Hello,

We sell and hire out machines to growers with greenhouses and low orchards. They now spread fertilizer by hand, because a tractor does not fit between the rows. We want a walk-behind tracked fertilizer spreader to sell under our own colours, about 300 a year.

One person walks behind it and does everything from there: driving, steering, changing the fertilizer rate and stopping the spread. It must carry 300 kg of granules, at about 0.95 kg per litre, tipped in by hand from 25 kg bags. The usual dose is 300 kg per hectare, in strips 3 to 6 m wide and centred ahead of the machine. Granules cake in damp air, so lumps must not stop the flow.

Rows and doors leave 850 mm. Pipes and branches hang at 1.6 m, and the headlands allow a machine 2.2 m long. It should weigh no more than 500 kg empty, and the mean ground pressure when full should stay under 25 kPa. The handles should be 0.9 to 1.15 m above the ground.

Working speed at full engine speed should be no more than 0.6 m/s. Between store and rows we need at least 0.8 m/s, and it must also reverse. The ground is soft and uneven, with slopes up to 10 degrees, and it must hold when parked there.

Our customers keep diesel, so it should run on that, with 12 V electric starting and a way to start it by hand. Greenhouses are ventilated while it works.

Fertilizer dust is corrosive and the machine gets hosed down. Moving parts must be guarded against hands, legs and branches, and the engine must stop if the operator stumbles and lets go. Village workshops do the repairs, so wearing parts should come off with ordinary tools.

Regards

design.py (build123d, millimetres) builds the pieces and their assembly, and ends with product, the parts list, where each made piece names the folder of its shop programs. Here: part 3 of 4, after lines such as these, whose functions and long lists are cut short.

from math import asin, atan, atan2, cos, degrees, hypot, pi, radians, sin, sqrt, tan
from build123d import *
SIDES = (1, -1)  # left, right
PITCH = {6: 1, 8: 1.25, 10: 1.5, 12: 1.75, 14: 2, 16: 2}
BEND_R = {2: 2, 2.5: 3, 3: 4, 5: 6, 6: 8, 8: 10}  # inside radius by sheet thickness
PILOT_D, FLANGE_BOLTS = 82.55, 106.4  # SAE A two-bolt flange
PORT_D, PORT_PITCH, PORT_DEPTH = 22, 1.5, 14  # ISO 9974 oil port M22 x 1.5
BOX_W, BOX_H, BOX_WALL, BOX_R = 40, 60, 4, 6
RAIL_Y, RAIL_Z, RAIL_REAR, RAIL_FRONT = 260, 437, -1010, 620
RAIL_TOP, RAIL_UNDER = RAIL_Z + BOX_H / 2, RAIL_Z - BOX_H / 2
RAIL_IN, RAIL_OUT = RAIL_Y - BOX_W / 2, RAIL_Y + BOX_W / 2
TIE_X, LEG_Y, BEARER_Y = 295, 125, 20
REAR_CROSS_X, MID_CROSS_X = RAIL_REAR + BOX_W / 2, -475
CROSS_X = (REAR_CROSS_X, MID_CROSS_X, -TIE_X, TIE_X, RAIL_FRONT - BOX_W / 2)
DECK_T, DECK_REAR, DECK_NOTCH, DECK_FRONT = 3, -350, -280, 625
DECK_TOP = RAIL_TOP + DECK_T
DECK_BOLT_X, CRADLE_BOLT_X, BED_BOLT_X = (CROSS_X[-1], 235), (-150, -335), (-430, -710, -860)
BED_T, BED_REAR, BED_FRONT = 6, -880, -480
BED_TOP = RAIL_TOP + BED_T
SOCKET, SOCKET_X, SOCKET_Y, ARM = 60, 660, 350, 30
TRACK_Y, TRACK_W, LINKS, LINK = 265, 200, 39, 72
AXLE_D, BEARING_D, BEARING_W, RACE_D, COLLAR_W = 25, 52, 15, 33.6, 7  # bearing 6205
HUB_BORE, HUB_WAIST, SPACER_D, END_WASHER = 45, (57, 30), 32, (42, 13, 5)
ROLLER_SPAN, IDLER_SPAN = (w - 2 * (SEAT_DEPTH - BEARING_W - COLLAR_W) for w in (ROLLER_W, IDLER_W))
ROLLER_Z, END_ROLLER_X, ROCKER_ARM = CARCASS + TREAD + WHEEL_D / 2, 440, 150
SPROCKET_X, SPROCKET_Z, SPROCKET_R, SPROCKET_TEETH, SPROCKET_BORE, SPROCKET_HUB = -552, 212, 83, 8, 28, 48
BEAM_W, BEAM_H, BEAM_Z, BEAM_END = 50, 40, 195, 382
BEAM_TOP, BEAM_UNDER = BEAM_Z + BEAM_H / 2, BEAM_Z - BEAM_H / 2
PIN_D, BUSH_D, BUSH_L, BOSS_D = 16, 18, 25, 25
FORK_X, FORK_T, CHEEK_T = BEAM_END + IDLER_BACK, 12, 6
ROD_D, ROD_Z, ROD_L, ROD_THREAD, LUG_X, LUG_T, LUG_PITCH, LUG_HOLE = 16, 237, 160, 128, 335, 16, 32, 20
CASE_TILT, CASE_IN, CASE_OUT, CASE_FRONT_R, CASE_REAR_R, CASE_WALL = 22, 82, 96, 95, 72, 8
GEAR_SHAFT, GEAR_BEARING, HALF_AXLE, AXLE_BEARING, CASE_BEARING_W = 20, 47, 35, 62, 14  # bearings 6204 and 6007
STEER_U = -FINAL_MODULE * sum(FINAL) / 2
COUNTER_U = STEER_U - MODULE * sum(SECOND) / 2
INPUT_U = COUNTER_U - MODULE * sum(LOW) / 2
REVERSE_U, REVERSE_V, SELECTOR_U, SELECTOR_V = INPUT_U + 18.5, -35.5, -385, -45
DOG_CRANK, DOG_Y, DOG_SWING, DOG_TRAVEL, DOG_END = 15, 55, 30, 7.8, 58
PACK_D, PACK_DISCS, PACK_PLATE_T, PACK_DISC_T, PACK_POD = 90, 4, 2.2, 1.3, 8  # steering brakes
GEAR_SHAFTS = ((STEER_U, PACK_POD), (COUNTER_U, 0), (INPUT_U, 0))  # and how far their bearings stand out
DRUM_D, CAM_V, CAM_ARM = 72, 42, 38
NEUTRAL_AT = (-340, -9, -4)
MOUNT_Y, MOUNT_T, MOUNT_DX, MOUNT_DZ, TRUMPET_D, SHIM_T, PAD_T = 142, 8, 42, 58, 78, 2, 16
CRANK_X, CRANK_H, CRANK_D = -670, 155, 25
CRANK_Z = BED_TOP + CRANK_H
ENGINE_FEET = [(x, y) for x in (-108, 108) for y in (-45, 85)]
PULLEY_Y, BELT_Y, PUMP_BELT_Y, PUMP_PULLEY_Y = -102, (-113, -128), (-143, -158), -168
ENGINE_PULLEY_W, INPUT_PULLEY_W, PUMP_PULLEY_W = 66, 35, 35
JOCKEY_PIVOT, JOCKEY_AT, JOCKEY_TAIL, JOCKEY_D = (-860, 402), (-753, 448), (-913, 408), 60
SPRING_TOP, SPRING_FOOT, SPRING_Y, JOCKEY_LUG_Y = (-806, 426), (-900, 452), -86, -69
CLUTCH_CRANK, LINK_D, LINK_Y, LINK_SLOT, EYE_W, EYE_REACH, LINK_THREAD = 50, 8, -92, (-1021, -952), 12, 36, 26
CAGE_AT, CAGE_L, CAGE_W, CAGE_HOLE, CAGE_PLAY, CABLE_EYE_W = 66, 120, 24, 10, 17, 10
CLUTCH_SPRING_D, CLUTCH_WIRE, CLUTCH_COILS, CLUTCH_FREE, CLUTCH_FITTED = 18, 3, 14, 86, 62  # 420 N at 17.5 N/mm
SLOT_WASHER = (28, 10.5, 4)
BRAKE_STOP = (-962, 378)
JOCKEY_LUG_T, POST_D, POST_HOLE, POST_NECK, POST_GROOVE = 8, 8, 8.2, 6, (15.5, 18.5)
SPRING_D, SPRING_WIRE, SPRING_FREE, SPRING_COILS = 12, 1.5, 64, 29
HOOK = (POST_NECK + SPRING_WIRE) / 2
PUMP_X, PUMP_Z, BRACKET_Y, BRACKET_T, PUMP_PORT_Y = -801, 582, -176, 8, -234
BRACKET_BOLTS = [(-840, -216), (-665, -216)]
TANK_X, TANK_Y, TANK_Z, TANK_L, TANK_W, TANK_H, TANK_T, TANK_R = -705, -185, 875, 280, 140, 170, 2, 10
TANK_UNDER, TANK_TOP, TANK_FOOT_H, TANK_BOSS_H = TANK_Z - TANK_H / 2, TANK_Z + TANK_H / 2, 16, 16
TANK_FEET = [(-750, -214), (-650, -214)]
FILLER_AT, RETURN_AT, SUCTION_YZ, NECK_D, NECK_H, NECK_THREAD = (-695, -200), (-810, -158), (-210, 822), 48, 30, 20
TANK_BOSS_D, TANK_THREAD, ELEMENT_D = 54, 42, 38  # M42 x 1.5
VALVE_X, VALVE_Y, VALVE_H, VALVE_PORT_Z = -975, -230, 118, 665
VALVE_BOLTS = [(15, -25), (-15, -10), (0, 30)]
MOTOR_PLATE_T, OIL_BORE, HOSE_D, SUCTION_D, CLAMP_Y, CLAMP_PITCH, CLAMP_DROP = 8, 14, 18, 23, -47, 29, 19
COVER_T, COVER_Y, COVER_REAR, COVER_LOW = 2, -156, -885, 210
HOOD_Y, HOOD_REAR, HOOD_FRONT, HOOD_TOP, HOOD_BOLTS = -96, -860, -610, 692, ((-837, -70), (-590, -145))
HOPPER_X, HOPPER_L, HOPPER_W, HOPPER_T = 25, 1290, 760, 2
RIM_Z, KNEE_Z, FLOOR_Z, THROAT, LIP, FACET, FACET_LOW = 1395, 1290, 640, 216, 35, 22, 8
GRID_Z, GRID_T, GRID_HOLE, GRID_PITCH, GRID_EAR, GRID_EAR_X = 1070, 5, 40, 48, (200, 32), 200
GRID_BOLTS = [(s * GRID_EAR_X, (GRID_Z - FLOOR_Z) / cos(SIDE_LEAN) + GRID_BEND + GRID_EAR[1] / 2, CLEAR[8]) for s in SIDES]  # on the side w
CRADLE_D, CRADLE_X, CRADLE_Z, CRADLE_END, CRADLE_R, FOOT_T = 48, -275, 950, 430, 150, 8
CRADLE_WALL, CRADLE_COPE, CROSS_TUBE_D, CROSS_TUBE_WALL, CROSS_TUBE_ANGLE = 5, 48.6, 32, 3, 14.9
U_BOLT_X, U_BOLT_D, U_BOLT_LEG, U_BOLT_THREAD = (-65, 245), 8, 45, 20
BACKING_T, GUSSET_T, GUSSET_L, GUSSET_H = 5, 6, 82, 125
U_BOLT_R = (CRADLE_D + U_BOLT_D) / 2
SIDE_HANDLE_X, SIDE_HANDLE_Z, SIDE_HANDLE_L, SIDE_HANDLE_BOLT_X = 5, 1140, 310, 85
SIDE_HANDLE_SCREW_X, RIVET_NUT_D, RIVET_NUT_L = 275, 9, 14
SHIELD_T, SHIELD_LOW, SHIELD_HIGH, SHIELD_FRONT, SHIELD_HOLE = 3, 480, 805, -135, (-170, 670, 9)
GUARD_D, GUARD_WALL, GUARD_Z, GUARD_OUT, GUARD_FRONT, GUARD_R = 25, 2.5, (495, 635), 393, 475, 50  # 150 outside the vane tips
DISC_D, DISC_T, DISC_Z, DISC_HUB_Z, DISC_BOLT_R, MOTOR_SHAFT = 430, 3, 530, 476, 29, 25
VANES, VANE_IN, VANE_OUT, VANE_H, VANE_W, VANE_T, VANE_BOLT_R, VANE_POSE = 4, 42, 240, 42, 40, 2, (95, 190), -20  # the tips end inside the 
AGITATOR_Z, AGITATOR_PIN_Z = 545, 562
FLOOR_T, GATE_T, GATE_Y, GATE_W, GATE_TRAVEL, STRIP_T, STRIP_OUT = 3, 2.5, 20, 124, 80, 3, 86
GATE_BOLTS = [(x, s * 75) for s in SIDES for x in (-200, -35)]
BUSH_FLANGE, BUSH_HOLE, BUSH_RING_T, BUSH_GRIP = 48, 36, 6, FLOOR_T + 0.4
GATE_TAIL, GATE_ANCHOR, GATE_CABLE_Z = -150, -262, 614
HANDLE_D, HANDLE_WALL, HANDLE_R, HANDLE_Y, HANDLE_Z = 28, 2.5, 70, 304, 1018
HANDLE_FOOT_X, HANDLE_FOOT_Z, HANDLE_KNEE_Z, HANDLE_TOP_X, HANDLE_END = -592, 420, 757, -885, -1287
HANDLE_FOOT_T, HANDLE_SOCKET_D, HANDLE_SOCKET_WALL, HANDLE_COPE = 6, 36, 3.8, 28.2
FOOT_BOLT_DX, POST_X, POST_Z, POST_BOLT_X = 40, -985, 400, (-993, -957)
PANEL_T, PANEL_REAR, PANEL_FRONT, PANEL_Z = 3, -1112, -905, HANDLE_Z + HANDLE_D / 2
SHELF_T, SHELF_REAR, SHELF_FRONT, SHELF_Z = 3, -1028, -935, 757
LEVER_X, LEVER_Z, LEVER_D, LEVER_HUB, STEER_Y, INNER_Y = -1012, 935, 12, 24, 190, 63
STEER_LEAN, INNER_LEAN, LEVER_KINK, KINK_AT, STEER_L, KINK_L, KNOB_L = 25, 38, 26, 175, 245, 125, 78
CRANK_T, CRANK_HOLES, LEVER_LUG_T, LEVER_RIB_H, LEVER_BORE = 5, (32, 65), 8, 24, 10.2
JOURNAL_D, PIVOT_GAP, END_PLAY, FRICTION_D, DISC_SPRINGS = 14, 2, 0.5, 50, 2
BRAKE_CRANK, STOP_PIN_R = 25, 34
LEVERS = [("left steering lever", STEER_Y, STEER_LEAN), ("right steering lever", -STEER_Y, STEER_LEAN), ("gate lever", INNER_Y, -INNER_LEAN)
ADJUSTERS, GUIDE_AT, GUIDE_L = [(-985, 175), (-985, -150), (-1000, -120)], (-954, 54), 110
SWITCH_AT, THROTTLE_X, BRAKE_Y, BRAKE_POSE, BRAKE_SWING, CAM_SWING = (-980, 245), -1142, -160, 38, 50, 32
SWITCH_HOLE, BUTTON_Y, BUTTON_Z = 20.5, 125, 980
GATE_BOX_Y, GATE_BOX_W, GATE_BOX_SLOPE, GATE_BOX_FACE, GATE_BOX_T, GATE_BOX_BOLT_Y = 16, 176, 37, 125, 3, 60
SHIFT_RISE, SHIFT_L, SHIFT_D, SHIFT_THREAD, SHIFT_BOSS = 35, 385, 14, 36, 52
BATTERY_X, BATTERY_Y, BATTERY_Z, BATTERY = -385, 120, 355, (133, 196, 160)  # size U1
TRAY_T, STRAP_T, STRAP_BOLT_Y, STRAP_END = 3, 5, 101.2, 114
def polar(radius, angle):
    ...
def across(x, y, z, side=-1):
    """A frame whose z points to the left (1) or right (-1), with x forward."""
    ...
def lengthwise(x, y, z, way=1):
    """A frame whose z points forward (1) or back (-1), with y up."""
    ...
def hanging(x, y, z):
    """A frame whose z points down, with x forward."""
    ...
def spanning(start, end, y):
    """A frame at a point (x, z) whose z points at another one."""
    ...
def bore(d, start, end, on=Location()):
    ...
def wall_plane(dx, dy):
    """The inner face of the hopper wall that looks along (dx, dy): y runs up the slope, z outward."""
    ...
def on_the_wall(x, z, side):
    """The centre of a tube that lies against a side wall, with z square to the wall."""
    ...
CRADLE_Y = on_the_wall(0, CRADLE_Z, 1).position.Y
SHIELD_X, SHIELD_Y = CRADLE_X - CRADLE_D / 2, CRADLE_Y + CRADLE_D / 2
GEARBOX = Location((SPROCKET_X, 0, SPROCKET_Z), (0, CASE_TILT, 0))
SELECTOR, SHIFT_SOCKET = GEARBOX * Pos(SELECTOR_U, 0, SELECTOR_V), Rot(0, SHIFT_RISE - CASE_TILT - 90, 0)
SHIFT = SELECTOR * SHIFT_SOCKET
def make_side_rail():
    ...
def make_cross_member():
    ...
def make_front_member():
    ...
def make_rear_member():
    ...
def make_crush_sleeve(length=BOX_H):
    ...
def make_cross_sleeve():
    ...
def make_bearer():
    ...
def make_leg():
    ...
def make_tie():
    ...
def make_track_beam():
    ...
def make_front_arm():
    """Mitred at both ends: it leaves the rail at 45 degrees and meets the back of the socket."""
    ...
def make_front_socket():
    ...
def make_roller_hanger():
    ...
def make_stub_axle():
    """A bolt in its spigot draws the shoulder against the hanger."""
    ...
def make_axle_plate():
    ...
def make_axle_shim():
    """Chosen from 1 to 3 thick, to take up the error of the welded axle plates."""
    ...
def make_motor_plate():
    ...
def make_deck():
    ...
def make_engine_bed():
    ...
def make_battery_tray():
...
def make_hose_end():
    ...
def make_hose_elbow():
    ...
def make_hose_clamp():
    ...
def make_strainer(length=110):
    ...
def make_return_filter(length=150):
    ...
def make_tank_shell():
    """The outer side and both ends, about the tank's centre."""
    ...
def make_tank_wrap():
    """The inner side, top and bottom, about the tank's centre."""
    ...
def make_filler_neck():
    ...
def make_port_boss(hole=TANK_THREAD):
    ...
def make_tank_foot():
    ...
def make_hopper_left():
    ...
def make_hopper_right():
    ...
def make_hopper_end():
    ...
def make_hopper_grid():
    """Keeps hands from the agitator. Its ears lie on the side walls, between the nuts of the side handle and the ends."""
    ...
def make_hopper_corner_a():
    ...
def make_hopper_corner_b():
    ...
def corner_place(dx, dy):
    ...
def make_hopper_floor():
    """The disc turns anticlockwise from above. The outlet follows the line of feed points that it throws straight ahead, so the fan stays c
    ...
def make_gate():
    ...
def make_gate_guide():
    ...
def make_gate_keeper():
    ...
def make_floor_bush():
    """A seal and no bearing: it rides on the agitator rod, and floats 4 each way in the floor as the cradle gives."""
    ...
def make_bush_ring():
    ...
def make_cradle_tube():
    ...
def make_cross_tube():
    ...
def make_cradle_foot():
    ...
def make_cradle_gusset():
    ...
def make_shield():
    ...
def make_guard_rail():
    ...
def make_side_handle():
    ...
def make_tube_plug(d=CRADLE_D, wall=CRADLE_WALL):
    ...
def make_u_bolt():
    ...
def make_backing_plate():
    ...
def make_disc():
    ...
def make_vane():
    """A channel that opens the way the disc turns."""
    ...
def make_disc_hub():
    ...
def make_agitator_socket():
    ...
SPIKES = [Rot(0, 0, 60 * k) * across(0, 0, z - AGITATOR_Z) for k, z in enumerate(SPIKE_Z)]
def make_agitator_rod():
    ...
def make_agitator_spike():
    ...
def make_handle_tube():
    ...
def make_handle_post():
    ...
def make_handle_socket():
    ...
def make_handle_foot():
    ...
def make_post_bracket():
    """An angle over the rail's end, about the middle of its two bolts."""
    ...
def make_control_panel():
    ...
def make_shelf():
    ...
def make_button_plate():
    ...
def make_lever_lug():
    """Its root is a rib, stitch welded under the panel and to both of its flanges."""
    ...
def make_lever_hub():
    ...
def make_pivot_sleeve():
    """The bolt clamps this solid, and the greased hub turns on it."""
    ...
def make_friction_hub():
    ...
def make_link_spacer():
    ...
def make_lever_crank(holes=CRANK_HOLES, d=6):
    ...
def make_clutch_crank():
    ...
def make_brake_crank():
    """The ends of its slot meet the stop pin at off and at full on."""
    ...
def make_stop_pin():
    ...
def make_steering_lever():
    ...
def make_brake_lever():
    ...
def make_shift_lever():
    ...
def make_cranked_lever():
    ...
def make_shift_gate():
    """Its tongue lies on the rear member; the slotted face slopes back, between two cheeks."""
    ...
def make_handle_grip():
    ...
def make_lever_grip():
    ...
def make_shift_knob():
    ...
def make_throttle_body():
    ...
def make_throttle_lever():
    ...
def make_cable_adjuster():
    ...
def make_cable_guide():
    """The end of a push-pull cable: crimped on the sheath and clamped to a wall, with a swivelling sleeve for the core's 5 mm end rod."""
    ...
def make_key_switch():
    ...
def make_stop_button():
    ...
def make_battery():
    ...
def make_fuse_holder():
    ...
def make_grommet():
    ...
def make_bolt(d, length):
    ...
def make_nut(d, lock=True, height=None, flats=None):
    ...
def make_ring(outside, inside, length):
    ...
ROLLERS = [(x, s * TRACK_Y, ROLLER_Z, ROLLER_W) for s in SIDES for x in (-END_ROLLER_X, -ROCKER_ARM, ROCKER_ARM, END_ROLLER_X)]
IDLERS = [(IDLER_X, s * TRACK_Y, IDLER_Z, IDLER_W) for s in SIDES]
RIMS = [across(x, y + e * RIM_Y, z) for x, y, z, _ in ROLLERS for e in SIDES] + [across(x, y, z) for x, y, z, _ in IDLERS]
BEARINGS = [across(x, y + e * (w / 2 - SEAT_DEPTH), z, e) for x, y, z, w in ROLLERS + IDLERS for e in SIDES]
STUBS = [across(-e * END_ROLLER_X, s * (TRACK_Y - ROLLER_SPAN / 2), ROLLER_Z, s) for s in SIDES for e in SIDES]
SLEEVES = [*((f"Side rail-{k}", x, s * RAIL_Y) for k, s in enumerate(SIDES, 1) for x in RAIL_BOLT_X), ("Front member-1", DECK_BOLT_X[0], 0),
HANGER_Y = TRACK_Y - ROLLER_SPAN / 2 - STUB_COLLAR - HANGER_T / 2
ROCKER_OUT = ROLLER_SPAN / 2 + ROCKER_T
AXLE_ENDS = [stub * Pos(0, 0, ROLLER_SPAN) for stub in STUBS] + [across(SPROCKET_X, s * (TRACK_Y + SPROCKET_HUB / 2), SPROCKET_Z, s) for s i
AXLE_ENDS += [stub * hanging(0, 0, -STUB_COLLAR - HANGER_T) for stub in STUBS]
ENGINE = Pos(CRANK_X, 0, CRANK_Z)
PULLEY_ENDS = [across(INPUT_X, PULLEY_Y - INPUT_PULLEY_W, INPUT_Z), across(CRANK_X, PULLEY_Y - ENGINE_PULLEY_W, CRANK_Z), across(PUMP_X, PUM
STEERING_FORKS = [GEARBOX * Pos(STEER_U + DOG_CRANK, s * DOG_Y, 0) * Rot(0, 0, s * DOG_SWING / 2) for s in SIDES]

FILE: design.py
BRAKE_CAMS = [GEARBOX * across(COUNTER_U, 0, s * CAM_V, 1) * Rot(0, 0, 90 - 90 * s) for s in SIDES]
PACKS = [[GEARBOX * across(STEER_U, s * (DOG_END + DOG_TRAVEL + k * (PACK_PLATE_T + PACK_DISC_T)), 0, s) for k in range(PACK_DISCS + 1)] for s in SIDES]
NEUTRAL_SWITCH, FUEL_SOLENOID = GEARBOX * Pos(NEUTRAL_AT), ENGINE * lengthwise(112, -55, 110)
BUTTON = lengthwise(PANEL_REAR - BEND_R[PANEL_T], BUTTON_Y, BUTTON_Z, -1)
PUMP, MOTOR, VALVE = across(PUMP_X, PUMP_FACE, PUMP_Z), hanging(HOPPER_X, 0, MOTOR_Z), Pos(VALVE_X, VALVE_Y, SHELF_Z)
TANK_PORTS = [lengthwise(TANK_X + TANK_L / 2, *SUCTION_YZ), hanging(*RETURN_AT, TANK_UNDER)]
HOSE_ENDS = [PUMP * PUMP_PORTS[0], *(MOTOR * port for port in MOTOR_PORTS), *(VALVE * port for port in VALVE_PORTS)]
ELBOWS = [PUMP * PUMP_PORTS[1] * Rot(0, 0, 50), *(port * Pos(0, 0, TANK_BOSS_H + 18) * Rot(0, 0, turn) for port, turn in zip(TANK_PORTS, (-90, 180)))]
DISC = Pos(HOPPER_X, 0, 0) * Rot(0, 0, VANE_POSE)
VANE_PLACES = [DISC * Rot(0, 0, k * 360 / VANES) * Pos(0, 0, DISC_Z + DISC_T) for k in range(VANES)]
GATE_Z = FLOOR_Z - FLOOR_T - STRIP_T
U_BOLTS = [on_the_wall(x, CRADLE_Z, s) for s in SIDES for x in U_BOLT_X] + [on_the_wall(SIDE_HANDLE_BOLT_X, SIDE_HANDLE_Z, 1)]
SIDE_HANDLE = on_the_wall(SIDE_HANDLE_X, SIDE_HANDLE_Z, 1) * lengthwise(0, 0, 0, -1) * Rot(0, 0, 180)
SIDE_HANDLE_SCREW = on_the_wall(SIDE_HANDLE_SCREW_X, SIDE_HANDLE_Z, 1) * hanging(0, 0, -CRADLE_D / 2 - HOPPER_T)
LEVER_PLACES = [Location((LEVER_X, y, LEVER_Z), (0, lean, 0)) for _, y, lean in LEVERS]
BRAKE = Location((REAR_CROSS_X, BRAKE_Y, RAIL_UNDER - 2 - LEVER_HUB / 2), (0, 0, BRAKE_POSE))
JOCKEY_Y = JOCKEY_LUG_Y - JOCKEY_LUG_T - 2 - LEVER_HUB / 2
JOCKEY_FACE = JOCKEY_Y - LEVER_HUB / 2
JOCKEY = across(JOCKEY_AT[0], JOCKEY_FACE, JOCKEY_AT[1])
PIVOTS = [*(place * across(0, 0, 0, side) for place, side in zip(LEVER_PLACES, (-1, 1, -1, -1))), BRAKE * hanging(0, 0, 0), across(JOCKEY_PIVOT[0], JOCKEY_Y, JOCKEY_PIVOT[1])]
LEVER_TIPS = [*(place * Pos(0, 0, STEER_L) for place in LEVER_PLACES[:2]), *(place * Pos(0, 0, KINK_AT) * Rot(0, -LEVER_KINK, 0) * Pos(0, 0, KINK_L) for place in LEVER_PLACES[2:]), BRAKE * lengthwise(-120, 0, 0, -1)]
FREE_PIVOTS, FRICTION_PIVOTS = [PIVOTS[k] for k in (0, 1, 3, 5)], [PIVOTS[2], PIVOTS[4]]
HUB_BACK, HUB_FACE = Pos(0, 0, -LEVER_HUB / 2), Pos(0, 0, LEVER_HUB / 2)
CABLE_STOPS = [*(hanging(x, y, SHELF_Z) for x, y in ADJUSTERS), across(BRAKE_STOP[0], JOCKEY_LUG_Y, BRAKE_STOP[1], 1)]
CABLE_GUIDES = [Pos(*GUIDE_AT, SHELF_Z + SHELF_T), lengthwise(HOPPER_X + GATE_ANCHOR - BEND_R[FLOOR_T] - FLOOR_T, GATE_Y, GATE_CABLE_Z, -1)]
JOCKEY_SPRING_L = hypot(SPRING_TOP[0] - SPRING_FOOT[0], SPRING_TOP[1] - SPRING_FOOT[1]) + 2 * HOOK
JOCKEY_SPRING = spanning(SPRING_FOOT, SPRING_TOP, SPRING_Y) * Pos(0, 0, -HOOK)
CLUTCH_LINK = spanning(JOCKEY_TAIL, CLUTCH_PIN, LINK_Y)
EYES = [CLUTCH_LINK, CLUTCH_LINK * hanging(0, 0, LINK_L)]
SPRING_SEAT = EYES[1] * hanging(0, 0, CAGE_AT + CAGE_L - BOX_WALL)
CABLE_EYE = across(CLUTCH_PIN[0], LINK_Y - EYE_W / 2, CLUTCH_PIN[1])

# Bolts with lock nuts: the places of their heads, and the thickness that they clamp
THROUGH = {
    "Deck": ([Pos(x, y, DECK_TOP) for x, y in [(DECK_BOLT_X[0], 0), *((x, s * RAIL_Y) for x in DECK_BOLT_X for s in SIDES)]], DECK_T + BOX_H),
    "Cradle": ([Pos(x, s * RAIL_Y, DECK_TOP + FOOT_T) for x in CRADLE_BOLT_X for s in SIDES], FOOT_T + DECK_T + BOX_H),
    "Bed": ([Pos(x, s * RAIL_Y, BED_TOP) for x in BED_BOLT_X for s in SIDES], BED_T + BOX_H),
    "Post": ([Pos(x, s * RAIL_Y, RAIL_TOP + HANDLE_FOOT_T) for x in POST_BOLT_X for s in SIDES], HANDLE_FOOT_T + BOX_H),
    "Shift gate": ([Pos(REAR_CROSS_X, GATE_BOX_Y + s * GATE_BOX_BOLT_Y, RAIL_TOP + GATE_BOX_T) for s in SIDES], GATE_BOX_T + BOX_H),
    "Foot": ([across(HANDLE_FOOT_X + e * FOOT_BOLT_DX, s * (RAIL_OUT + HANDLE_FOOT_T), RAIL_Z, s) for s in SIDES for e in SIDES], HANDLE_FOOT_T + BOX_W),
    "Engine": ([hanging(CRANK_X + x, y, RAIL_TOP - SLOT_WASHER[2]) for x, y in ENGINE_FEET], SLOT_WASHER[2] + BED_T + 18),
    "Bracket": ([hanging(x, y, RAIL_TOP - COVER_T - SLOT_WASHER[2]) for x, y in BRACKET_BOLTS], SLOT_WASHER[2] + COVER_T + BED_T + BRACKET_T),
    "Jockey": ([JOCKEY * hanging(0, 0, -CRANK_T)], CRANK_T + 37),
    "Pivot": ([pivot * HUB_FACE * Pos(0, 0, END_PLAY + 2) for pivot in FREE_PIVOTS[:3]], LEVER_LUG_T + PIVOT_GAP + LEVER_HUB + END_PLAY + 2),
    "Arm pivot": ([PIVOTS[5] * HUB_FACE * Pos(0, 0, END_PLAY + 2)], JOCKEY_LUG_T + PIVOT_GAP + LEVER_HUB + END_PLAY + 2),
    "Gate pivot": ([PIVOTS[2] * HUB_BACK * hanging(0, 0, -PIVOT_GAP - LEVER_LUG_T)], LEVER_LUG_T + PIVOT_GAP + LEVER_HUB + DISC_SPRINGS),
    "Brake pivot": ([Pos(REAR_CROSS_X, BRAKE_Y, RAIL_TOP)], BOX_H + PIVOT_GAP + LEVER_HUB + DISC_SPRINGS),
    "Pump": ([across(PUMP_X, BRACKET_Y, PUMP_Z + s * FLANGE_BOLTS / 2, 1) for s in SIDES], BRACKET_T + 16),
    "Motor": ([Pos(HOPPER_X, s * FLANGE_BOLTS / 2, RAIL_TOP) for s in SIDES], MOTOR_PLATE_T + 18),
    "Tail": ([across(JOCKEY_TAIL[0], LINK_Y + EYE_W / 2, JOCKEY_TAIL[1], 1)], LINK_Y + EYE_W / 2 - JOCKEY_FACE),
    "Crank": ([CABLE_EYE * Pos(0, 0, CABLE_EYE_W)], CABLE_EYE_W + CRANK_T - INNER_Y - LEVER_HUB / 2 - LINK_Y + EYE_W / 2),
    "Vane": ([place * Pos(r, 0, VANE_T) for place in VANE_PLACES for r in VANE_BOLT_R], VANE_T + DISC_T),
    "Guide": ([hanging(HOPPER_X + x, GATE_Y + y, GATE_Z - STRIP_T) for x, y in GATE_BOLTS], 2 * STRIP_T + FLOOR_T),
    "Agitator": ([DISC * across(0, -17, AGITATOR_PIN_Z)], 34),
    "Battery": ([Pos(BATTERY_X, BATTERY_Y + s * STRAP_BOLT_Y, BATTERY_Z + BATTERY[2] + STRAP_T) for s in SIDES], BATTERY[2] + STRAP_T + TRAY_T),
    "Grid": ([wall_plane(0, s).location * hanging(x, y, -GRID_T) for s in SIDES for x, y, _ in GRID_BOLTS], GRID_T + HOPPER_T),
}


def at(piece, places):
    return [place * piece for place in places]


def heads(name):
    return THROUGH[name][0]


def nuts(name):
    return [place * hanging(0, 0, -THROUGH[name][1]) for place in heads(name)]


def make_jockey_spring():
    with BuildPart() as spring:
        add(make_ring(SPRING_D, SPRING_D - 2 * SPRING_WIRE, JOCKEY_SPRING_L))
        for z in (HOOK, JOCKEY_SPRING_L - HOOK):
            bore(POST_D, -SPRING_D, SPRING_D, across(0, 0, z))  # eyes of the hooks
    return spring.part


if __name__ == "__main__":
    nut_6, nut_8, nut_10, rail_bolt, bolt_8, bolt_10, bolt_12 = make_nut(6), make_nut(8), make_nut(10), make_bolt(10, 80), make_bolt(8, 20), make_bolt(10, 20), make_bolt(12, 25)
    assembly = Compound(children=[
        *at(make_side_rail(), [lengthwise(0, s * RAIL_Y, RAIL_Z) for s in SIDES]),  # Side rail
        across(REAR_CROSS_X, 0, RAIL_Z) * make_rear_member(),  # Rear member-1
        *at(make_cross_member(), [across(x, 0, RAIL_Z) for x in CROSS_X[1:-1]]),  # Cross member
        across(CROSS_X[-1], 0, RAIL_Z) * make_front_member(),  # Front member-1
        *at(make_crush_sleeve(), [Pos(x, y, RAIL_UNDER) for _, x, y in SLEEVES]),  # Crush sleeve
        *at(make_cross_sleeve(), [across(HANDLE_FOOT_X + e * FOOT_BOLT_DX, s * RAIL_IN, RAIL_Z, s) for s in SIDES for e in SIDES]),  # Cross sleeve
        lengthwise(REAR_CROSS_X + BOX_W / 2, BEARER_Y, RAIL_Z) * make_bearer(),  # Bearer-1
        *at(make_leg(), [Pos(-e * TIE_X, s * LEG_Y, BEAM_TOP) for e in SIDES for s in SIDES]),  # Leg
        *at(make_tie(), [across(-e * TIE_X, 0, BEAM_Z) for e in SIDES]),  # Tie
        *at(make_track_beam(), [lengthwise(0, s * TRACK_Y, BEAM_Z) for s in SIDES]),  # Track beam
        *at(make_front_arm(), [Location(Plane((SOCKET_X - SOCKET / 2 - SOCKET_Y + RAIL_OUT, s * RAIL_OUT, RAIL_Z + 5), x_dir=(1, -s, 0), z_dir=(1, s, 0))) for s in SIDES]),  # Front arm
        *at(make_front_socket(), [Pos(SOCKET_X, s * SOCKET_Y, RAIL_Z) for s in SIDES]),  # Front socket
        *at(make_roller_hanger(), [Pos(-e * END_ROLLER_X, s * HANGER_Y, ROLLER_Z) * Rot(0, 0, 90 + 90 * e) * across(0, 0, 0) for s in SIDES for e in SIDES]),  # Roller hanger
        *at(make_stub_axle(), STUBS),  # Stub axle
        *at(make_pivot_boss(), [across(0, s * TRACK_Y, BEAM_Z) for s in SIDES]),  # Pivot boss
        *at(make_tension_lug(), [lengthwise(x, s * TRACK_Y, BEAM_TOP) for s in SIDES for x in (LUG_X, LUG_X + LUG_PITCH)]),  # Tension lug
        *at(make_axle_plate(), [across(SPROCKET_X, s * (MOUNT_Y + MOUNT_T / 2), SPROCKET_Z) for s in SIDES]),  # Axle plate
        Pos(HOPPER_X, 0, MOTOR_Z) * make_motor_plate(),  # Motor plate-1
        Pos(BATTERY_X, BATTERY_Y, BATTERY_Z - TRAY_T) * make_battery_tray(),  # Battery tray-1
        across(JOCKEY_PIVOT[0], JOCKEY_LUG_Y, JOCKEY_PIVOT[1]) * make_jockey_lug(),  # Jockey lug-1
        Pos(0, 0, RAIL_TOP) * make_deck(),  # Deck-1
        Pos(0, 0, RAIL_TOP) * make_engine_bed(),  # Engine bed-1

        *at(make_roller_hub(), [across(*wheel[:3]) for wheel in ROLLERS]),  # Roller hub
        *at(make_idler_hub(), [across(*wheel[:3]) for wheel in IDLERS]),  # Idler hub
        *at(make_wheel_web(), RIMS),  # Wheel web
        *at(make_wheel_rim(), RIMS),  # Wheel rim
        *at(make_ring(BEARING_D, RACE_D + 0.1, BEARING_W), BEARINGS),  # Bearing outer
        *at(make_ring(RACE_D, AXLE_D, BEARING_W), BEARINGS),  # Bearing inner
        *at(make_dirt_collar(), [place * Pos(0, 0, BEARING_W) for place in BEARINGS]),  # Dirt collar
        *at(make_roller_spacer(), [across(*wheel[:3]) for wheel in ROLLERS]),  # Roller spacer
        *at(make_idler_spacer(), [across(*wheel[:3]) for wheel in IDLERS]),  # Idler spacer
        *at(make_rocker_half(), [Location((0, s * TRACK_Y, BEAM_Z), (0, 0, turn)) for s in SIDES for turn in (0, 180)]),  # Rocker half
        *at(make_rocker_pin(), [across(0, s * TRACK_Y, BEAM_Z) for s in SIDES]),  # Rocker pin
        *at(make_ring(BUSH_D + 0.04, PIN_D, BUSH_L), [across(0, s * TRACK_Y + e * (ROLLER_SPAN / 2 - 0.5 - BUSH_L), BEAM_Z, e) for s in SIDES for e in SIDES]),  # Rocker bush
        *at(bolt_10, [across(0, s * TRACK_Y + e * ROCKER_OUT, BEAM_Z, e) for s in SIDES for e in SIDES]),  # Pin bolt

        *at(make_roller_axle(), [across(-e * ROCKER_ARM, s * TRACK_Y, ROLLER_Z) for s in SIDES for e in SIDES]),  # Roller axle
        *at(bolt_12, [across(x, s * TRACK_Y + e * ROCKER_OUT, ROLLER_Z, e) for s in SIDES for x in (-ROCKER_ARM, ROCKER_ARM) for e in SIDES]),  # Roller bolt
        *at(make_idler_slider(), [lengthwise(FORK_X, s * TRACK_Y, BEAM_Z) for s in SIDES]),  # Idler slider
        *at(make_fork_base(), [lengthwise(FORK_X, s * TRACK_Y, BEAM_Z) for s in SIDES]),  # Fork base
        *at(make_fork_cheek(), [across(x, y + e * IDLER_SPAN / 2, z, e) for x, y, z, _ in IDLERS for e in SIDES]),  # Fork cheek
        *at(make_idler_axle(), [across(*wheel[:3]) for wheel in IDLERS]),  # Idler axle
        *at(bolt_10, [across(x, y + e * (IDLER_SPAN / 2 + CHEEK_T), z, e) for x, y, z, _ in IDLERS for e in SIDES]),  # Idler bolt
        *at(make_tension_rod(), [lengthwise(FORK_X + FORK_T, s * TRACK_Y, ROD_Z) for s in SIDES]),  # Tension rod
        *at(make_nut(ROD_D, lock=False), [lengthwise(LUG_X + e * LUG_T / 2, s * TRACK_Y, ROD_Z, e) for s in SIDES for e in SIDES]),  # Tension nut
        *at(make_sprocket(), [GEARBOX * across(0, s * TRACK_Y, 0, s) for s in SIDES]),  # Sprocket
        *at(make_ring(*END_WASHER), AXLE_ENDS),  # Axle washer
        *at(bolt_12, [place * Pos(0, 0, END_WASHER[2]) for place in AXLE_ENDS]),  # Axle bolt
        *at(make_track(), [across(0, s * TRACK_Y, 0) for s in SIDES]),  # Track

        GEARBOX * make_transaxle_case(),  # Transaxle case-1
        GEARBOX * across(INPUT_U, 0, 0) * make_input_shaft(),  # Input shaft-1
        GEARBOX * across(INPUT_U, 0, 0) * make_sliding_cluster(),  # Sliding cluster-1
        GEARBOX * across(INPUT_U, 0, 0) * make_high_cluster(),  # High cluster-1
        GEARBOX * across(INPUT_U, 0, 0) * make_low_fork(),  # Low fork-1
        GEARBOX * across(INPUT_U, 0, 0) * make_high_fork(),  # High fork-1
        GEARBOX * across(COUNTER_U, 0, 0) * make_countershaft(),  # Countershaft-1
        GEARBOX * across(REVERSE_U, 0, REVERSE_V) * make_reverse_idler(),  # Reverse idler-1
        GEARBOX * across(STEER_U, 0, 0) * make_steering_shaft(),  # Steering shaft-1
        *at(make_dog_pinion(), [GEARBOX * across(STEER_U, 0, 0, s) for s in SIDES]),  # Dog pinion
        *at(make_ring(28, 23, CASE_IN + PACK_POD - DOG_END), [GEARBOX * across(STEER_U, s * DOG_END, 0, s) for s in SIDES]),  # Dog spring
        *at(make_brake_plate(), [place for pack in PACKS for place in pack]),  # Brake plate
        *at(make_brake_disc(), [place * Pos(0, 0, PACK_PLATE_T) for pack in PACKS for place in pack[:-1]]),  # Brake disc
        *at(make_half_axle(), [GEARBOX * across(0, 0, 0, s) for s in SIDES]),  # Half axle
        STEERING_FORKS[0] * make_steering_fork(1),  # Left steering fork-1
        STEERING_FORKS[1] * make_steering_fork(-1),  # Right steering fork-1
        SELECTOR * make_selector(),  # Selector-1
        SELECTOR * make_selector_finger(),  # Selector finger-1
        NEUTRAL_SWITCH * make_neutral_switch(),  # Neutral switch-1
        *at(make_brake_cam(), BRAKE_CAMS),  # Brake cam
        *at(make_ring(GEAR_BEARING, GEAR_SHAFT, CASE_BEARING_W), [GEARBOX * across(u, s * (CASE_IN + pod), 0, s) for u, pod in GEAR_SHAFTS for s in SIDES]),  # Gear shaft bearing
        *at(make_ring(AXLE_BEARING, HALF_AXLE, CASE_BEARING_W), [GEARBOX * across(0, s * y, 0, s) for y in (CASE_IN, TRACK_Y - 59) for s in SIDES]),  # Half axle bearing
        *at(make_ring(AXLE_BEARING, HALF_AXLE, 10), [GEARBOX * across(0, s * (TRACK_Y - 45), 0, s) for s in SIDES]),  # Axle seal
        *at(make_axle_shim(), [across(SPROCKET_X, s * (MOUNT_Y - SHIM_T / 2), SPROCKET_Z) for s in SIDES]),  # Axle shim
        *at(make_bolt(10, 25), [across(SPROCKET_X + a * MOUNT_DX, s * (MOUNT_Y + MOUNT_T), SPROCKET_Z + b * MOUNT_DZ, s) for a in SIDES for b in SIDES for s in SIDES]),  # Transaxle bolt

        ENGINE * make_engine_block(),  # Engine block-1
        ENGINE * across(0, 0, 0) * make_crankshaft(),  # Crankshaft-1
        ENGINE * make_fan_housing(),  # Fan housing-1
        ENGINE * across(-15, 175, 0, 1) * make_recoil_starter(),  # Recoil starter-1
        ENGINE * make_fuel_tank(),  # Fuel tank-1
        *at(make_tank_stay(), [ENGINE * Pos(0, y, 0) for y in (-5, 80)]),  # Tank stay
        ENGINE * Pos(160, 50, 378) * make_cap(),  # Fuel cap-1
        ENGINE * make_air_cleaner(),  # Air cleaner-1
        ENGINE * across(-200, 5, 222) * make_silencer(),  # Silencer-1
        ENGINE * make_decompressor(),  # Decompressor-1
        FUEL_SOLENOID * make_fuel_solenoid(),  # Fuel solenoid-1
        across(CRANK_X, PULLEY_Y, CRANK_Z) * make_engine_pulley(),  # Engine pulley-1
        GEARBOX * across(INPUT_U, PULLEY_Y, 0) * make_input_pulley(),  # Input pulley-1
        across(PUMP_X, PUMP_PULLEY_Y, PUMP_Z, 1) * make_pump_pulley(),  # Pump pulley-1
        *at(make_ring(32, 8.4, 3), PULLEY_ENDS),  # Pulley washer
        *at(bolt_8, [place * Pos(0, 0, 3) for place in PULLEY_ENDS]),  # Pulley bolt
        *at(make_travel_belt(), [across(0, y, 0) for y in BELT_Y]),  # Travel belt
        *at(make_pump_belt(), [across(0, y, 0) for y in PUMP_BELT_Y]),  # Pump belt
        PIVOTS[5] * Pos(0, 0, LEVER_HUB / 2 - CRANK_T) * make_jockey_arm(),  # Jockey arm-1
        JOCKEY * make_jockey_sleeve(),  # Jockey sleeve-1
        JOCKEY * make_jockey_roller(),  # Jockey roller-1
        *at(make_spring_post(), [across(SPRING_FOOT[0], JOCKEY_LUG_Y, SPRING_FOOT[1]), across(SPRING_TOP[0], JOCKEY_FACE, SPRING_TOP[1], 1)]),  # Spring post
        JOCKEY_SPRING * make_jockey_spring(),  # Jockey spring-1
        across(0, COVER_Y, 0) * make_belt_cover(),  # Belt cover-1
        across(0, HOOD_Y, 0) * make_belt_hood(),  # Belt hood-1
        *at(make_bolt(6, 12), [Pos(x, y, BED_TOP + COVER_T) for x, y in HOOD_BOLTS]),  # Hood bolt

        across(PUMP_X, BRACKET_Y, PUMP_Z) * make_pump_bracket(),  # Pump bracket-1
        PUMP * make_pump(),  # Pump-1
        across(PUMP_X, PUMP_FACE, PUMP_Z, 1) * make_pump_shaft(),  # Pump shaft-1
        *at(make_bolt(10, 40), heads("Pump")),  # Pump bolt
        *at(nut_10, nuts("Pump")),  # Pump nut
        MOTOR * make_disc_motor(),  # Disc motor-1
        DISC * Pos(0, 0, DISC_HUB_Z) * make_motor_shaft(),  # Motor shaft-1
        *at(make_bolt(12, 45), heads("Motor")),  # Motor bolt
        *at(make_nut(12), nuts("Motor")),  # Motor nut
        Pos(-TIE_X, CLAMP_Y, RAIL_UNDER) * make_hose_clamp(),  # Hose clamp-1
        VALVE * make_valve(),  # Valve-1
        VALVE * Pos(-54, 0, -78) * make_valve_lever(),  # Valve lever-1
        *at(bolt_8, [VALVE * Pos(x, y, SHELF_T) for x, y in VALVE_BOLTS]),  # Valve bolt
        Pos(TANK_X, TANK_Y, TANK_Z) * make_tank_shell(),  # Tank shell-1
        Pos(TANK_X, TANK_Y, TANK_Z) * make_tank_wrap(),  # Tank wrap-1
        Pos(*FILLER_AT, TANK_TOP) * make_filler_neck(),  # Filler neck-1
        Pos(*FILLER_AT, TANK_TOP + NECK_H - 16) * make_cap(70, NECK_D),  # Oil cap-1
        *at(make_port_boss(), TANK_PORTS),  # Port boss
        Pos(0, 0, TANK_UNDER - TANK_FOOT_H) * make_tank_foot(),  # Tank foot-1
        *at(bolt_8, [hanging(x, y, TANK_UNDER - TANK_FOOT_H - BRACKET_T) for x, y in TANK_FEET]),  # Tank bolt
        TANK_PORTS[0] * Pos(0, 0, TANK_BOSS_H) * make_strainer(),  # Suction strainer-1
        TANK_PORTS[1] * Pos(0, 0, TANK_BOSS_H) * make_return_filter(),  # Return filter-1
        *at(make_hose_end(), HOSE_ENDS),  # Hose end
        *at(make_hose_elbow(), ELBOWS),  # Hose elbow

        *at(make_cradle_tube(), [Pos(CRADLE_X, s * CRADLE_Y, DECK_TOP + FOOT_T) for s in SIDES]),  # Cradle tube
        *at(make_cradle_foot(), [Pos(CRADLE_X, s * RAIL_Y, DECK_TOP) for s in SIDES]),  # Cradle foot
        *at(make_cradle_gusset(), [across(CRADLE_X + CRADLE_D / 2, s * CRADLE_Y, DECK_TOP + FOOT_T) for s in SIDES]),  # Cradle gusset
        Location((CRADLE_X + CRADLE_R, 0, CRADLE_Z - CRADLE_R), (0, CROSS_TUBE_ANGLE, 0)) * across(-CRADLE_R, 0, 0) * make_cross_tube(),  # Cross tube-1
        lengthwise(SHIELD_X, 0, SHIELD_LOW, -1) * make_shield(),  # Shield-1
        lengthwise(SHIELD_X, GATE_Y, GATE_CABLE_Z, -1) * make_grommet(),  # Grommet-1
        *at(make_guard_rail(), [Pos(CRADLE_X, 0, z) for z in GUARD_Z]),  # Guard rail
        SIDE_HANDLE * make_side_handle(),  # Side handle-1
        SIDE_HANDLE_SCREW * make_bolt(6, 20),  # Side handle bolt-1
        SIDE_HANDLE_SCREW * hanging(0, 0, -HOPPER_T) * make_ring(RIVET_NUT_D, 6, RIVET_NUT_L),  # Rivet nut-1
        *at(make_tube_plug(), [*(lengthwise(CRADLE_END, s * CRADLE_Y, CRADLE_Z) for s in SIDES), SIDE_HANDLE * Pos(0, 0, SIDE_HANDLE_L), SIDE_HANDLE * hanging(0, 0, 0)]),  # Tube plug
        wall_plane(0, 1).location * make_hopper_left(),  # Hopper left-1
        wall_plane(0, -1).location * make_hopper_right(),  # Hopper right-1
        *at(make_hopper_end(), [wall_plane(e, 0).location for e in SIDES]),  # Hopper end
        *at(make_hopper_corner_a(), [corner_place(e, e) for e in SIDES]),  # Hopper corner A
        *at(make_hopper_corner_b(), [corner_place(e, -e) for e in SIDES]),  # Hopper corner B
        Pos(HOPPER_X, 0, GRID_Z) * make_hopper_grid(),  # Hopper grid-1
        Pos(HOPPER_X, 0, FLOOR_Z - FLOOR_T) * make_hopper_floor(),  # Hopper floor-1
        Pos(HOPPER_X, 0, FLOOR_Z) * make_floor_bush(),  # Floor bush-1
        Pos(HOPPER_X, 0, FLOOR_Z - BUSH_GRIP - BUSH_RING_T) * make_bush_ring(),  # Bush ring-1
        Pos(HOPPER_X - GATE_TRAVEL, GATE_Y, GATE_Z + 0.1) * make_gate(),  # Gate-1
        *at(make_gate_guide(), [frame(HOPPER_X, GATE_Y, GATE_Z + STRIP_T / 2) for frame in (Pos, hanging)]),  # Gate guide
        *at(make_gate_keeper(), [frame(HOPPER_X, GATE_Y, GATE_Z - STRIP_T / 2) for frame in (Pos, hanging)]),  # Gate keeper
        *at(make_u_bolt(), U_BOLTS),  # U bolt
        *at(make_backing_plate(), [place * hanging(0, 0, -CRADLE_D / 2 - HOPPER_T) for place in U_BOLTS]),  # Backing plate
        *at(nut_8, [place * hanging(0, leg * U_BOLT_R, -CRADLE_D / 2 - HOPPER_T - BACKING_T) for place in U_BOLTS for leg in SIDES]),  # Hopper nut
        DISC * Pos(0, 0, DISC_HUB_Z) * make_disc_hub(),  # Disc hub-1
        DISC * Pos(0, 0, DISC_Z) * make_disc(),  # Disc-1
        DISC * Pos(0, 0, DISC_Z + DISC_T) * make_bolt(8, 30),  # Centre bolt-1
        *at(make_vane(), VANE_PLACES),  # Vane
        DISC * Pos(0, 0, DISC_Z + DISC_T) * make_agitator_socket(),  # Agitator socket-1
        *at(bolt_8, [DISC * Pos(*polar(DISC_BOLT_R, angle), DISC_Z + DISC_T + 5) for angle in range(45, 360, 90)]),  # Hub bolt
        DISC * Pos(0, 0, AGITATOR_Z) * make_agitator_rod(),  # Agitator rod-1
        *at(make_agitator_spike(), [DISC * Pos(0, 0, AGITATOR_Z) * spike for spike in SPIKES]),  # Agitator spike

        *at(make_handle_tube(), [Pos(HANDLE_FOOT_X, s * HANDLE_Y, HANDLE_FOOT_Z) for s in SIDES]),  # Handle tube
        *at(make_handle_socket(), [Pos(HANDLE_FOOT_X, s * HANDLE_Y, HANDLE_FOOT_Z) for s in SIDES]),  # Handle socket
        *at(make_handle_foot(), [across(HANDLE_FOOT_X, s * (RAIL_OUT + HANDLE_FOOT_T / 2), RAIL_Z) for s in SIDES]),  # Handle foot
        *at(make_handle_post(), [Location((POST_X, s * HANDLE_Y, POST_Z), (0, 0, 90)) for s in SIDES]),  # Handle post
        *at(make_tube_plug(HANDLE_D, HANDLE_WALL), [hanging(POST_X, s * HANDLE_Y, POST_Z) for s in SIDES]),  # Post plug
        *at(make_post_bracket(), [Location((sum(POST_BOLT_X) / 2, s * RAIL_Y, RAIL_TOP), (0, 0, 90 - 90 * s)) for s in SIDES]),  # Post bracket
        Pos(LEVER_X, 0, PANEL_Z) * make_control_panel(),  # Control panel-1
        Pos(POST_X, 0, SHELF_Z) * make_shelf(),  # Shelf-1
        *at(make_lever_lug(), [across(LEVER_X, (pivot * HUB_BACK * Pos(0, 0, -PIVOT_GAP - LEVER_LUG_T / 2)).position.Y + LEVER_LUG_T / 2, LEVER_Z) for pivot in PIVOTS[:4]]),  # Lever lug
        *at(make_lever_hub(), [pivot * HUB_BACK for pivot in FREE_PIVOTS]),  # Lever hub
        *at(make_pivot_sleeve(), [pivot * HUB_BACK * Pos(0, 0, -PIVOT_GAP) for pivot in FREE_PIVOTS]),  # Pivot sleeve
        *at(make_ring(20, 10.5, 2), [pivot * HUB_FACE * Pos(0, 0, END_PLAY) for pivot in FREE_PIVOTS]),  # Pivot washer
        *at(make_friction_hub(), [pivot * HUB_BACK for pivot in FRICTION_PIVOTS]),  # Friction hub
        *at(make_ring(FRICTION_D, 10.5, PIVOT_GAP), [pivot * HUB_BACK * Pos(0, 0, -PIVOT_GAP) for pivot in FRICTION_PIVOTS]),  # Friction washer
        *at(make_ring(20, 10.2, DISC_SPRINGS), [pivot * HUB_FACE for pivot in FRICTION_PIVOTS]),  # Disc spring
        *at(make_lever_crank(), [PIVOTS[k] * HUB_FACE * Pos(0, 0, -CRANK_T) for k in (0, 1, 2)]),  # Lever crank
        PIVOTS[4] * HUB_FACE * Pos(0, 0, -CRANK_T) * make_brake_crank(),  # Brake crank-1
        hanging(REAR_CROSS_X, BRAKE_Y - STOP_PIN_R, RAIL_UNDER) * make_stop_pin(),  # Stop pin-1
        PIVOTS[3] * HUB_FACE * Pos(0, 0, -CRANK_T) * Rot(0, 0, 90 + INNER_LEAN) * make_clutch_crank(),  # Clutch crank-1
        across(CLUTCH_PIN[0], LINK_Y + EYE_W / 2, CLUTCH_PIN[1], 1) * make_link_spacer(),  # Link spacer-1
        CLUTCH_LINK * make_clutch_rod(),  # Clutch rod-1
        *at(make_rod_end(), EYES),  # Rod end
        *at(make_nut(LINK_D, lock=False, height=4), [*(eye * Pos(0, 0, EYE_REACH) for eye in EYES), EYES[1] * hanging(0, 0, CAGE_AT)]),  # Rod nut
        EYES[1] * across(0, 0, CAGE_AT + CAGE_L / 2) * make_spring_cage(),  # Spring cage-1
        EYES[1] * Pos(0, 0, CAGE_AT + BOX_WALL) * make_bolt(8, 50),  # Cage bolt-1
        SPRING_SEAT * make_clutch_spring(),  # Clutch spring-1
        SPRING_SEAT * Pos(0, 0, CLUTCH_FITTED) * make_ring(24, 8.4, 2),  # Link washer-1
        *at(nut_8, [SPRING_SEAT * Pos(0, 0, CLUTCH_FITTED + 2), EYES[1] * Pos(0, 0, CAGE_AT + CAGE_L + CAGE_PLAY)]),  # Link nut
        CABLE_EYE * make_ring(18, 8.2, CABLE_EYE_W),  # Cable eye-1
        *at(make_steering_lever(), LEVER_PLACES[:2]),  # Steering lever
        *at(make_cranked_lever(), LEVER_PLACES[2:]),  # Cranked lever
        BRAKE * lengthwise(0, 0, 0, -1) * make_brake_lever(),  # Brake lever-1
        *at(make_lever_grip(), LEVER_TIPS),  # Lever grip
        *at(make_handle_grip(), [lengthwise(HANDLE_END, s * HANDLE_Y, HANDLE_Z, -1) for s in SIDES]),  # Handle grip
        Pos(THROTTLE_X, HANDLE_Y, HANDLE_Z) * make_throttle_body(),  # Throttle body-1
        Pos(THROTTLE_X, HANDLE_Y, HANDLE_Z) * make_throttle_lever(),  # Throttle lever-1
        *at(make_cable_adjuster(), CABLE_STOPS),  # Cable adjuster
        *at(make_cable_guide(), CABLE_GUIDES),  # Cable guide
        *at(make_nut(8, lock=False, height=4), [place * hanging(0, 0, -t) for place, t in zip(CABLE_STOPS + CABLE_GUIDES, [SHELF_T] * 3 + [JOCKEY_LUG_T, SHELF_T, FLOOR_T])]),  # Adjuster nut
        Pos(REAR_CROSS_X, GATE_BOX_Y, RAIL_TOP) * make_shift_gate(),  # Shift gate-1
        SHIFT * make_shift_lever(),  # Shift lever-1
        SHIFT * Pos(0, 0, SHIFT_BOSS) * make_nut(SHIFT_D, lock=False),  # Shift lock nut-1
        SHIFT * Pos(0, 0, SHIFT_L) * make_shift_knob(),  # Shift knob-1
        Pos(*SWITCH_AT, SHELF_Z + SHELF_T) * make_key_switch(),  # Key switch-1
        BUTTON * Pos(0, 0, -PANEL_T) * make_button_plate(),  # Button plate-1
        BUTTON * make_stop_button(),  # Stop button-1
        *at(make_nut(20, lock=False, height=4, flats=26), [hanging(*SWITCH_AT, SHELF_Z), BUTTON * hanging(0, 0, -PANEL_T)]),  # Switch nut
        Pos(BATTERY_X, BATTERY_Y, BATTERY_Z) * make_battery(),  # Battery-1
        Pos(BATTERY_X, BATTERY_Y, BATTERY_Z + BATTERY[2]) * make_battery_strap(),  # Battery strap-1
        Pos(BATTERY_X - 42, BATTERY_Y + 70, BATTERY_Z + BATTERY[2] + 2) * make_fuse_holder(),  # Fuse holder-1

        *at(rail_bolt, heads("Deck")),  # Deck bolt
        *at(nut_10, nuts("Deck")),  # Deck nut
        *at(make_bolt(10, 90), heads("Cradle")),  # Cradle bolt
        *at(nut_10, nuts("Cradle")),  # Cradle nut
        *at(rail_bolt, heads("Bed")),  # Bed bolt
        *at(nut_10, nuts("Bed")),  # Bed nut
        *at(rail_bolt, heads("Post")),  # Post bolt
        *at(nut_10, nuts("Post")),  # Post nut
        *at(rail_bolt, heads("Shift gate")),  # Shift gate bolt
        *at(nut_10, nuts("Shift gate")),  # Shift gate nut
        *at(make_bolt(10, 60), heads("Foot")),  # Foot bolt
        *at(nut_10, nuts("Foot")),  # Foot nut
        *at(make_ring(*SLOT_WASHER), [place * hanging(0, 0, 0) for place in heads("Engine") + heads("Bracket")]),  # Slot washer
        *at(make_bolt(10, 45), heads("Engine")),  # Engine bolt
        *at(nut_10, nuts("Engine")),  # Engine nut
        *at(make_bolt(10, 35), heads("Bracket")),  # Bracket bolt
        *at(nut_10, nuts("Bracket")),  # Bracket nut
        *at(make_bolt(10, 55), heads("Jockey")),  # Jockey bolt
        *at(nut_10, nuts("Jockey")),  # Jockey nut
        *at(make_bolt(10, 50), heads("Pivot")),  # Pivot bolt
        *at(nut_10, nuts("Pivot")),  # Pivot nut
        *at(make_bolt(10, 50), heads("Gate pivot")),  # Gate pivot bolt
        *at(nut_10, nuts("Gate pivot")),  # Gate pivot nut
        *at(make_bolt(10, 100), heads("Brake pivot")),  # Brake pivot bolt
        *at(nut_10, nuts("Brake pivot")),  # Brake pivot nut
        *at(make_bolt(10, 50), heads("Arm pivot")),  # Arm pivot bolt
        *at(nut_10, nuts("Arm pivot")),  # Arm pivot nut
        *at(make_bolt(8, 30), heads("Tail")),  # Tail bolt
        *at(nut_8, nuts("Tail")),  # Tail nut
        *at(make_bolt(8, 50), heads("Crank")),  # Crank bolt
        *at(nut_8, nuts("Crank")),  # Crank nut
        *at(bolt_8, heads("Vane")),  # Vane bolt
        *at(nut_8, nuts("Vane")),  # Vane nut
        *at(make_bolt(6, 20), heads("Guide")),  # Guide bolt
        *at(nut_6, nuts("Guide")),  # Guide nut
        *at(make_bolt(6, 45), heads("Agitator")),  # Agitator bolt
        *at(nut_6, nuts("Agitator")),  # Agitator nut
        *at(make_bolt(6, 180), heads("Battery")),  # Battery bolt
        *at(nut_6, nuts("Battery")),  # Battery nut
        *at(bolt_8, heads("Grid")),  # Grid bolt
        *at(nut_8, nuts("Grid")),  # Grid nut
    ])

    # ------------------------------------------------------------ pieces

    BLACK, RED, SILVER, GREEN = "black paint", "#c8202a paint", "#cfd2d6 paint", "#1f7a34 paint"
    S235, STAINLESS = "mild steel S235", "stainless steel 304"

    def made(material, finish, *names):
        return {name: {"folder": name.lower().replace(" ", "_"), "material": material, "finish": finish} for name in names}

    def bought(what, finish, material, grams, *threads):
        return {"bought": what, "finish": finish, "material": material, "grams": grams, **({"threads": list(threads)} if threads else {})}

    def spot(place, x=0, y=0, z=0):
        return [round(v, 3) for v in (place * Pos(x, y, z)).position]

    def way(place, x=0, y=0, z=1):
        return [round(v, 6) for v in (place * Pos(x, y, z)).position - place.position]

    def thread(d, start, end, on=Location(), male=False):
        return {"male": male, "d": d, "pitch": PITCH.get(d, PORT_PITCH), "from": spot(on, z=start), "to": spot(on, z=end)}

    def ports(frames):
        return [thread(PORT_D, 0, -PORT_DEPTH, frame) for frame in frames]

    TRANSAXLE = "carrier transaxle gearbox, 30:1, 22:1, 16:1 and reverse, with shift detents, neutral switch, steering dogs with plate brakes, and spring-applied drum brake"
    DIESEL = "air-cooled diesel engine 188F, 6.5 kW at 3000 rpm, with 12 V starter motor, fuel solenoid, alternator and regulator"
    GEAR_PUMP, GEAR_MOTOR = "hydraulic gear pump 4 cc/rev, 250 bar, SAE A flange, with front bearing for a pulley", "hydraulic gear motor 16 cc/rev, 250 bar, SAE A flange, with front bearing and 25 mm keyed shaft"
    HAND_VALVE, JOCKEY_UNIT = "hand valve 40 L/min with detent, 240 bar relief and anti-cavitation check", "flat idler pulley 60 x 32 with sealed ball bearing"
    THROTTLE = "clamp-on friction throttle control for 28 mm tube, with stop position"
    STEM = thread(PORT_D, 0, -12, male=True)
    TANK_PLUG = thread(TANK_THREAD, 0, -12, male=True), thread(PORT_D, 18, 18 - PORT_DEPTH)
    AXLE_TIP, INPUT_TIP, CRANK_TIP = TRACK_Y + SPROCKET_HUB / 2 - 1, INPUT_PULLEY_W - PULLEY_Y - 1, ENGINE_PULLEY_W - PULLEY_Y - 1
    PUMP_TIP = PUMP_PULLEY_Y + PUMP_PULLEY_W - PUMP_FACE - 1

    STANDARD = {
        "ISO4017 M6x20": ["Guide bolt", "Side handle bolt"], "ISO4017 M6x45": ["Agitator bolt"], "ISO4017 M8x30": ["Centre bolt", "Tail bolt"], "ISO4017 M8x50": ["Crank bolt", "Cage bolt"],
        "ISO4017 M6x12": ["Hood bolt"], "ISO4017 M8x20": ["Pulley bolt", "Valve bolt", "Tank bolt", "Hub bolt", "Vane bolt", "Grid bolt"],
        "ISO4017 M10x20": ["Pin bolt", "Idler bolt"], "ISO4017 M10x25": ["Transaxle bolt"], "ISO4017 M10x35": ["Bracket bolt"], "ISO4017 M10x40": ["Pump bolt"], "ISO4017 M10x45": ["Engine bolt"],
        "ISO4017 M10x50": ["Pivot bolt", "Arm pivot bolt"], "ISO4017 M10x55": ["Jockey bolt"], "ISO4017 M10x60": ["Foot bolt"],
        "ISO4017 M10x80": ["Deck bolt", "Bed bolt", "Post bolt", "Shift gate bolt"], "ISO4017 M10x90": ["Cradle bolt"],
        "ISO4017 M12x25": ["Roller bolt", "Axle bolt"], "ISO4017 M12x45": ["Motor bolt"], "ISO4032 M16": ["Tension nut"], "ISO4032 M14": ["Shift lock nut"], "ISO4035 M8": ["Adjuster nut", "Rod nut"],
        "ISO7040 M6": ["Guide nut", "Agitator nut", "Battery nut"], "ISO7040 M8": ["Vane nut", "Hopper nut", "Tail nut", "Crank nut", "Link nut", "Grid nut"], "ISO7040 M10": [f"{name} nut" for name in list(THROUGH)[:14]],
        "ISO7040 M12": ["Motor nut"], "ISO7089 M10": ["Pivot washer"], "BEARING 6205": ["Bearing outer", "Bearing inner"],  # sealed, 2RS
    }
    pieces = {
        **made(S235, BLACK, "Side rail", "Rear member", "Cross member", "Front member", "Bearer", "Leg", "Tie", "Track beam", "Front arm", "Front socket", "Belt cover", "Axle plate", "Motor plate",
               "Battery tray", "Battery strap", "Jockey lug", "Engine bed", "Pivot boss", "Roller hub", "Idler hub", "Wheel web", "Wheel rim", "Fork base", "Fork cheek",
               "Crush sleeve", "Cross sleeve", "Spring post", "Pump bracket", "Cross tube", "Shield", "Guard rail", "Side handle", "Belt hood", "Stop pin"),
        **made("structural steel S355", BLACK, "Roller hanger", "Idler slider", "Tension lug", "Tension rod", "Cradle tube", "Cradle foot", "Cradle gusset"),
        **made(S235, "#4a4e58 paint", "Deck"),
        **made(S235, RED, "Rocker half", "Tank shell", "Tank wrap", "Filler neck", "Port boss", "Tank foot"),
        **made(S235, SILVER, "Handle tube", "Handle socket", "Handle foot", "Handle post", "Post bracket", "Control panel", "Shelf", "Lever lug", "Button plate"),
        **made(S235, "zinc steel", "Lever hub", "Friction hub", "Link spacer", "Axle shim", "Clutch crank", "Lever crank", "Brake crank", "Spring cage", "Jockey arm", "Shift gate", "Dirt collar", "Roller spacer", "Idler spacer"),
        **made("structural steel S355", "zinc steel", "Steering lever", "Cranked lever", "Brake lever", "Clutch rod"),
        **made("steel C45", "blackened steel", "Roller axle", "Idler axle", "Rocker pin", "Pivot sleeve"),
        **made("cast iron", "blackened steel", "Engine pulley", "Input pulley", "Pump pulley"),
        **made("alloy steel 42CrMo4", BLACK, "Sprocket"),
        **made("alloy steel 42CrMo4", "blackened steel", "Stub axle"),  # the bar is bought quenched and tempered
        **made("alloy steel 42CrMo4", "zinc steel", "Shift lever"),
        **made("spring steel", "zinc steel", "Jockey spring", "Clutch spring"),
        **made("acetal (POM)", "black plastic", "Floor bush", "Bush ring"),
        **made(STAINLESS, "stainless steel", "Hopper left", "Hopper right", "Hopper end", "Hopper corner A", "Hopper corner B", "Hopper floor", "Gate", "Gate guide", "Gate keeper", "U bolt", "Backing plate",
               "Disc hub", "Disc", "Vane", "Agitator socket", "Agitator rod", "Agitator spike", "Hopper grid"),
        **{name: {"bought": size} for size, names in STANDARD.items() for name in names},
        "Track": bought("rubber track belt 200 x 72 x 39 with steel cords and inserts", "#2c2c2c rubber", "rubber NR", 25000),
        "Rocker bush": bought("wrapped bronze bush 16 x 18 x 25, PTFE lined", "bronze", "phosphor bronze", 11),
        "Axle washer": bought("hardened washer 13 x 42 x 5", "blackened steel", "steel", 49),
        "Slot washer": bought("hardened washer 10.5 x 28 x 4, DIN 6340", "zinc steel", "steel", 16),
        "Link washer": bought("large washer 8.4 x 24 x 2, ISO 7093", "zinc steel", "steel", 6),
        "Friction washer": bought("friction washer 50 x 10.5 x 2, resin-bonded lining", "black plastic", "phenolic laminate", 7),
        "Disc spring": bought("two disc spring washers DIN 2093 B20 in series, 2.7 free, 680 N at 2.0", "blackened steel", "spring steel", 4),
        "Gate pivot bolt": bought("hexagon bolt with plain shank, M10 x 50, ISO 4014", "zinc steel", "steel", 42, thread(10, -24, -50, male=True)),
        "Brake pivot bolt": bought("hexagon bolt with plain shank, M10 x 100, ISO 4014", "zinc steel", "steel", 72, thread(10, -74, -100, male=True)),
        "Rod end": bought("female rod end M8, ISO 12240-4 K", "zinc steel", "steel", 46, thread(LINK_D, EYE_REACH, EYE_REACH - 17)),
        "Rivet nut": bought("blind rivet nut M6", "zinc steel", "steel", 4, thread(6, 0, RIVET_NUT_L)),
        "Hose clamp": bought("twin pipe clamp DIN 3015-3 for 18 mm, with weld plate", "black plastic", "steel", 130),
        "Pulley washer": bought("large washer 8.4 x 32 x 3", "zinc steel", "steel", 18),
        "Transaxle case": bought(TRANSAXLE, "dark grey paint", "cast iron", 29000, thread(12, 0, -6, Pos(NEUTRAL_AT)),
                                 *(thread(10, 0, PAD_T, Rot(0, -CASE_TILT, 0) * across(a * MOUNT_DX, s * (MOUNT_Y - SHIM_T), b * MOUNT_DZ, -s)) for a in SIDES for b in SIDES for s in SIDES)),
        "Input shaft": bought(TRANSAXLE, "steel", "steel", 650, thread(8, INPUT_TIP, INPUT_TIP - 24)),
        "Sliding cluster": bought(TRANSAXLE, "steel", "steel", 110),
        "High cluster": bought(TRANSAXLE, "steel", "steel", 420),
        "Low fork": bought(TRANSAXLE, "steel", "steel", 60),
        "High fork": bought(TRANSAXLE, "steel", "steel", 120),
        "Countershaft": bought(TRANSAXLE, "steel", "steel", 3250),
        "Reverse idler": bought(TRANSAXLE, "steel", "steel", 80),
        "Steering shaft": bought(TRANSAXLE, "steel", "steel", 2150),
        "Dog pinion": bought(TRANSAXLE, "steel", "steel", 320),
        "Brake plate": bought(TRANSAXLE, "steel", "steel", 95),
        "Brake disc": bought(TRANSAXLE, "bronze", "steel", 55),
        "Dog spring": bought(TRANSAXLE, "blackened steel", "spring steel", 15),
        "Half axle": bought(TRANSAXLE, "steel", "steel", 4900, thread(12, AXLE_TIP, AXLE_TIP - 26)),
        "Left steering fork": bought(TRANSAXLE, "zinc steel", "steel", 150),
        "Right steering fork": bought(TRANSAXLE, "zinc steel", "steel", 150),
        "Selector": bought(TRANSAXLE, "zinc steel", "steel", 220),
        "Selector finger": bought(TRANSAXLE, "zinc steel", "steel", 220, thread(SHIFT_D, SHIFT_BOSS, SHIFT_BOSS - 22, SHIFT_SOCKET)),
        "Neutral switch": bought(TRANSAXLE, "brass", "steel", 45, thread(12, 0, -14, male=True)),
        "Brake cam": bought(TRANSAXLE, "zinc steel", "steel", 60),
        "Gear shaft bearing": bought(TRANSAXLE, "steel", "steel", 105),
        "Half axle bearing": bought(TRANSAXLE, "steel", "steel", 200),
        "Axle seal": bought(TRANSAXLE, "black rubber", "rubber NBR", 30),
        "Engine block": bought(DIESEL, "aluminium", "aluminium A380", 30000),
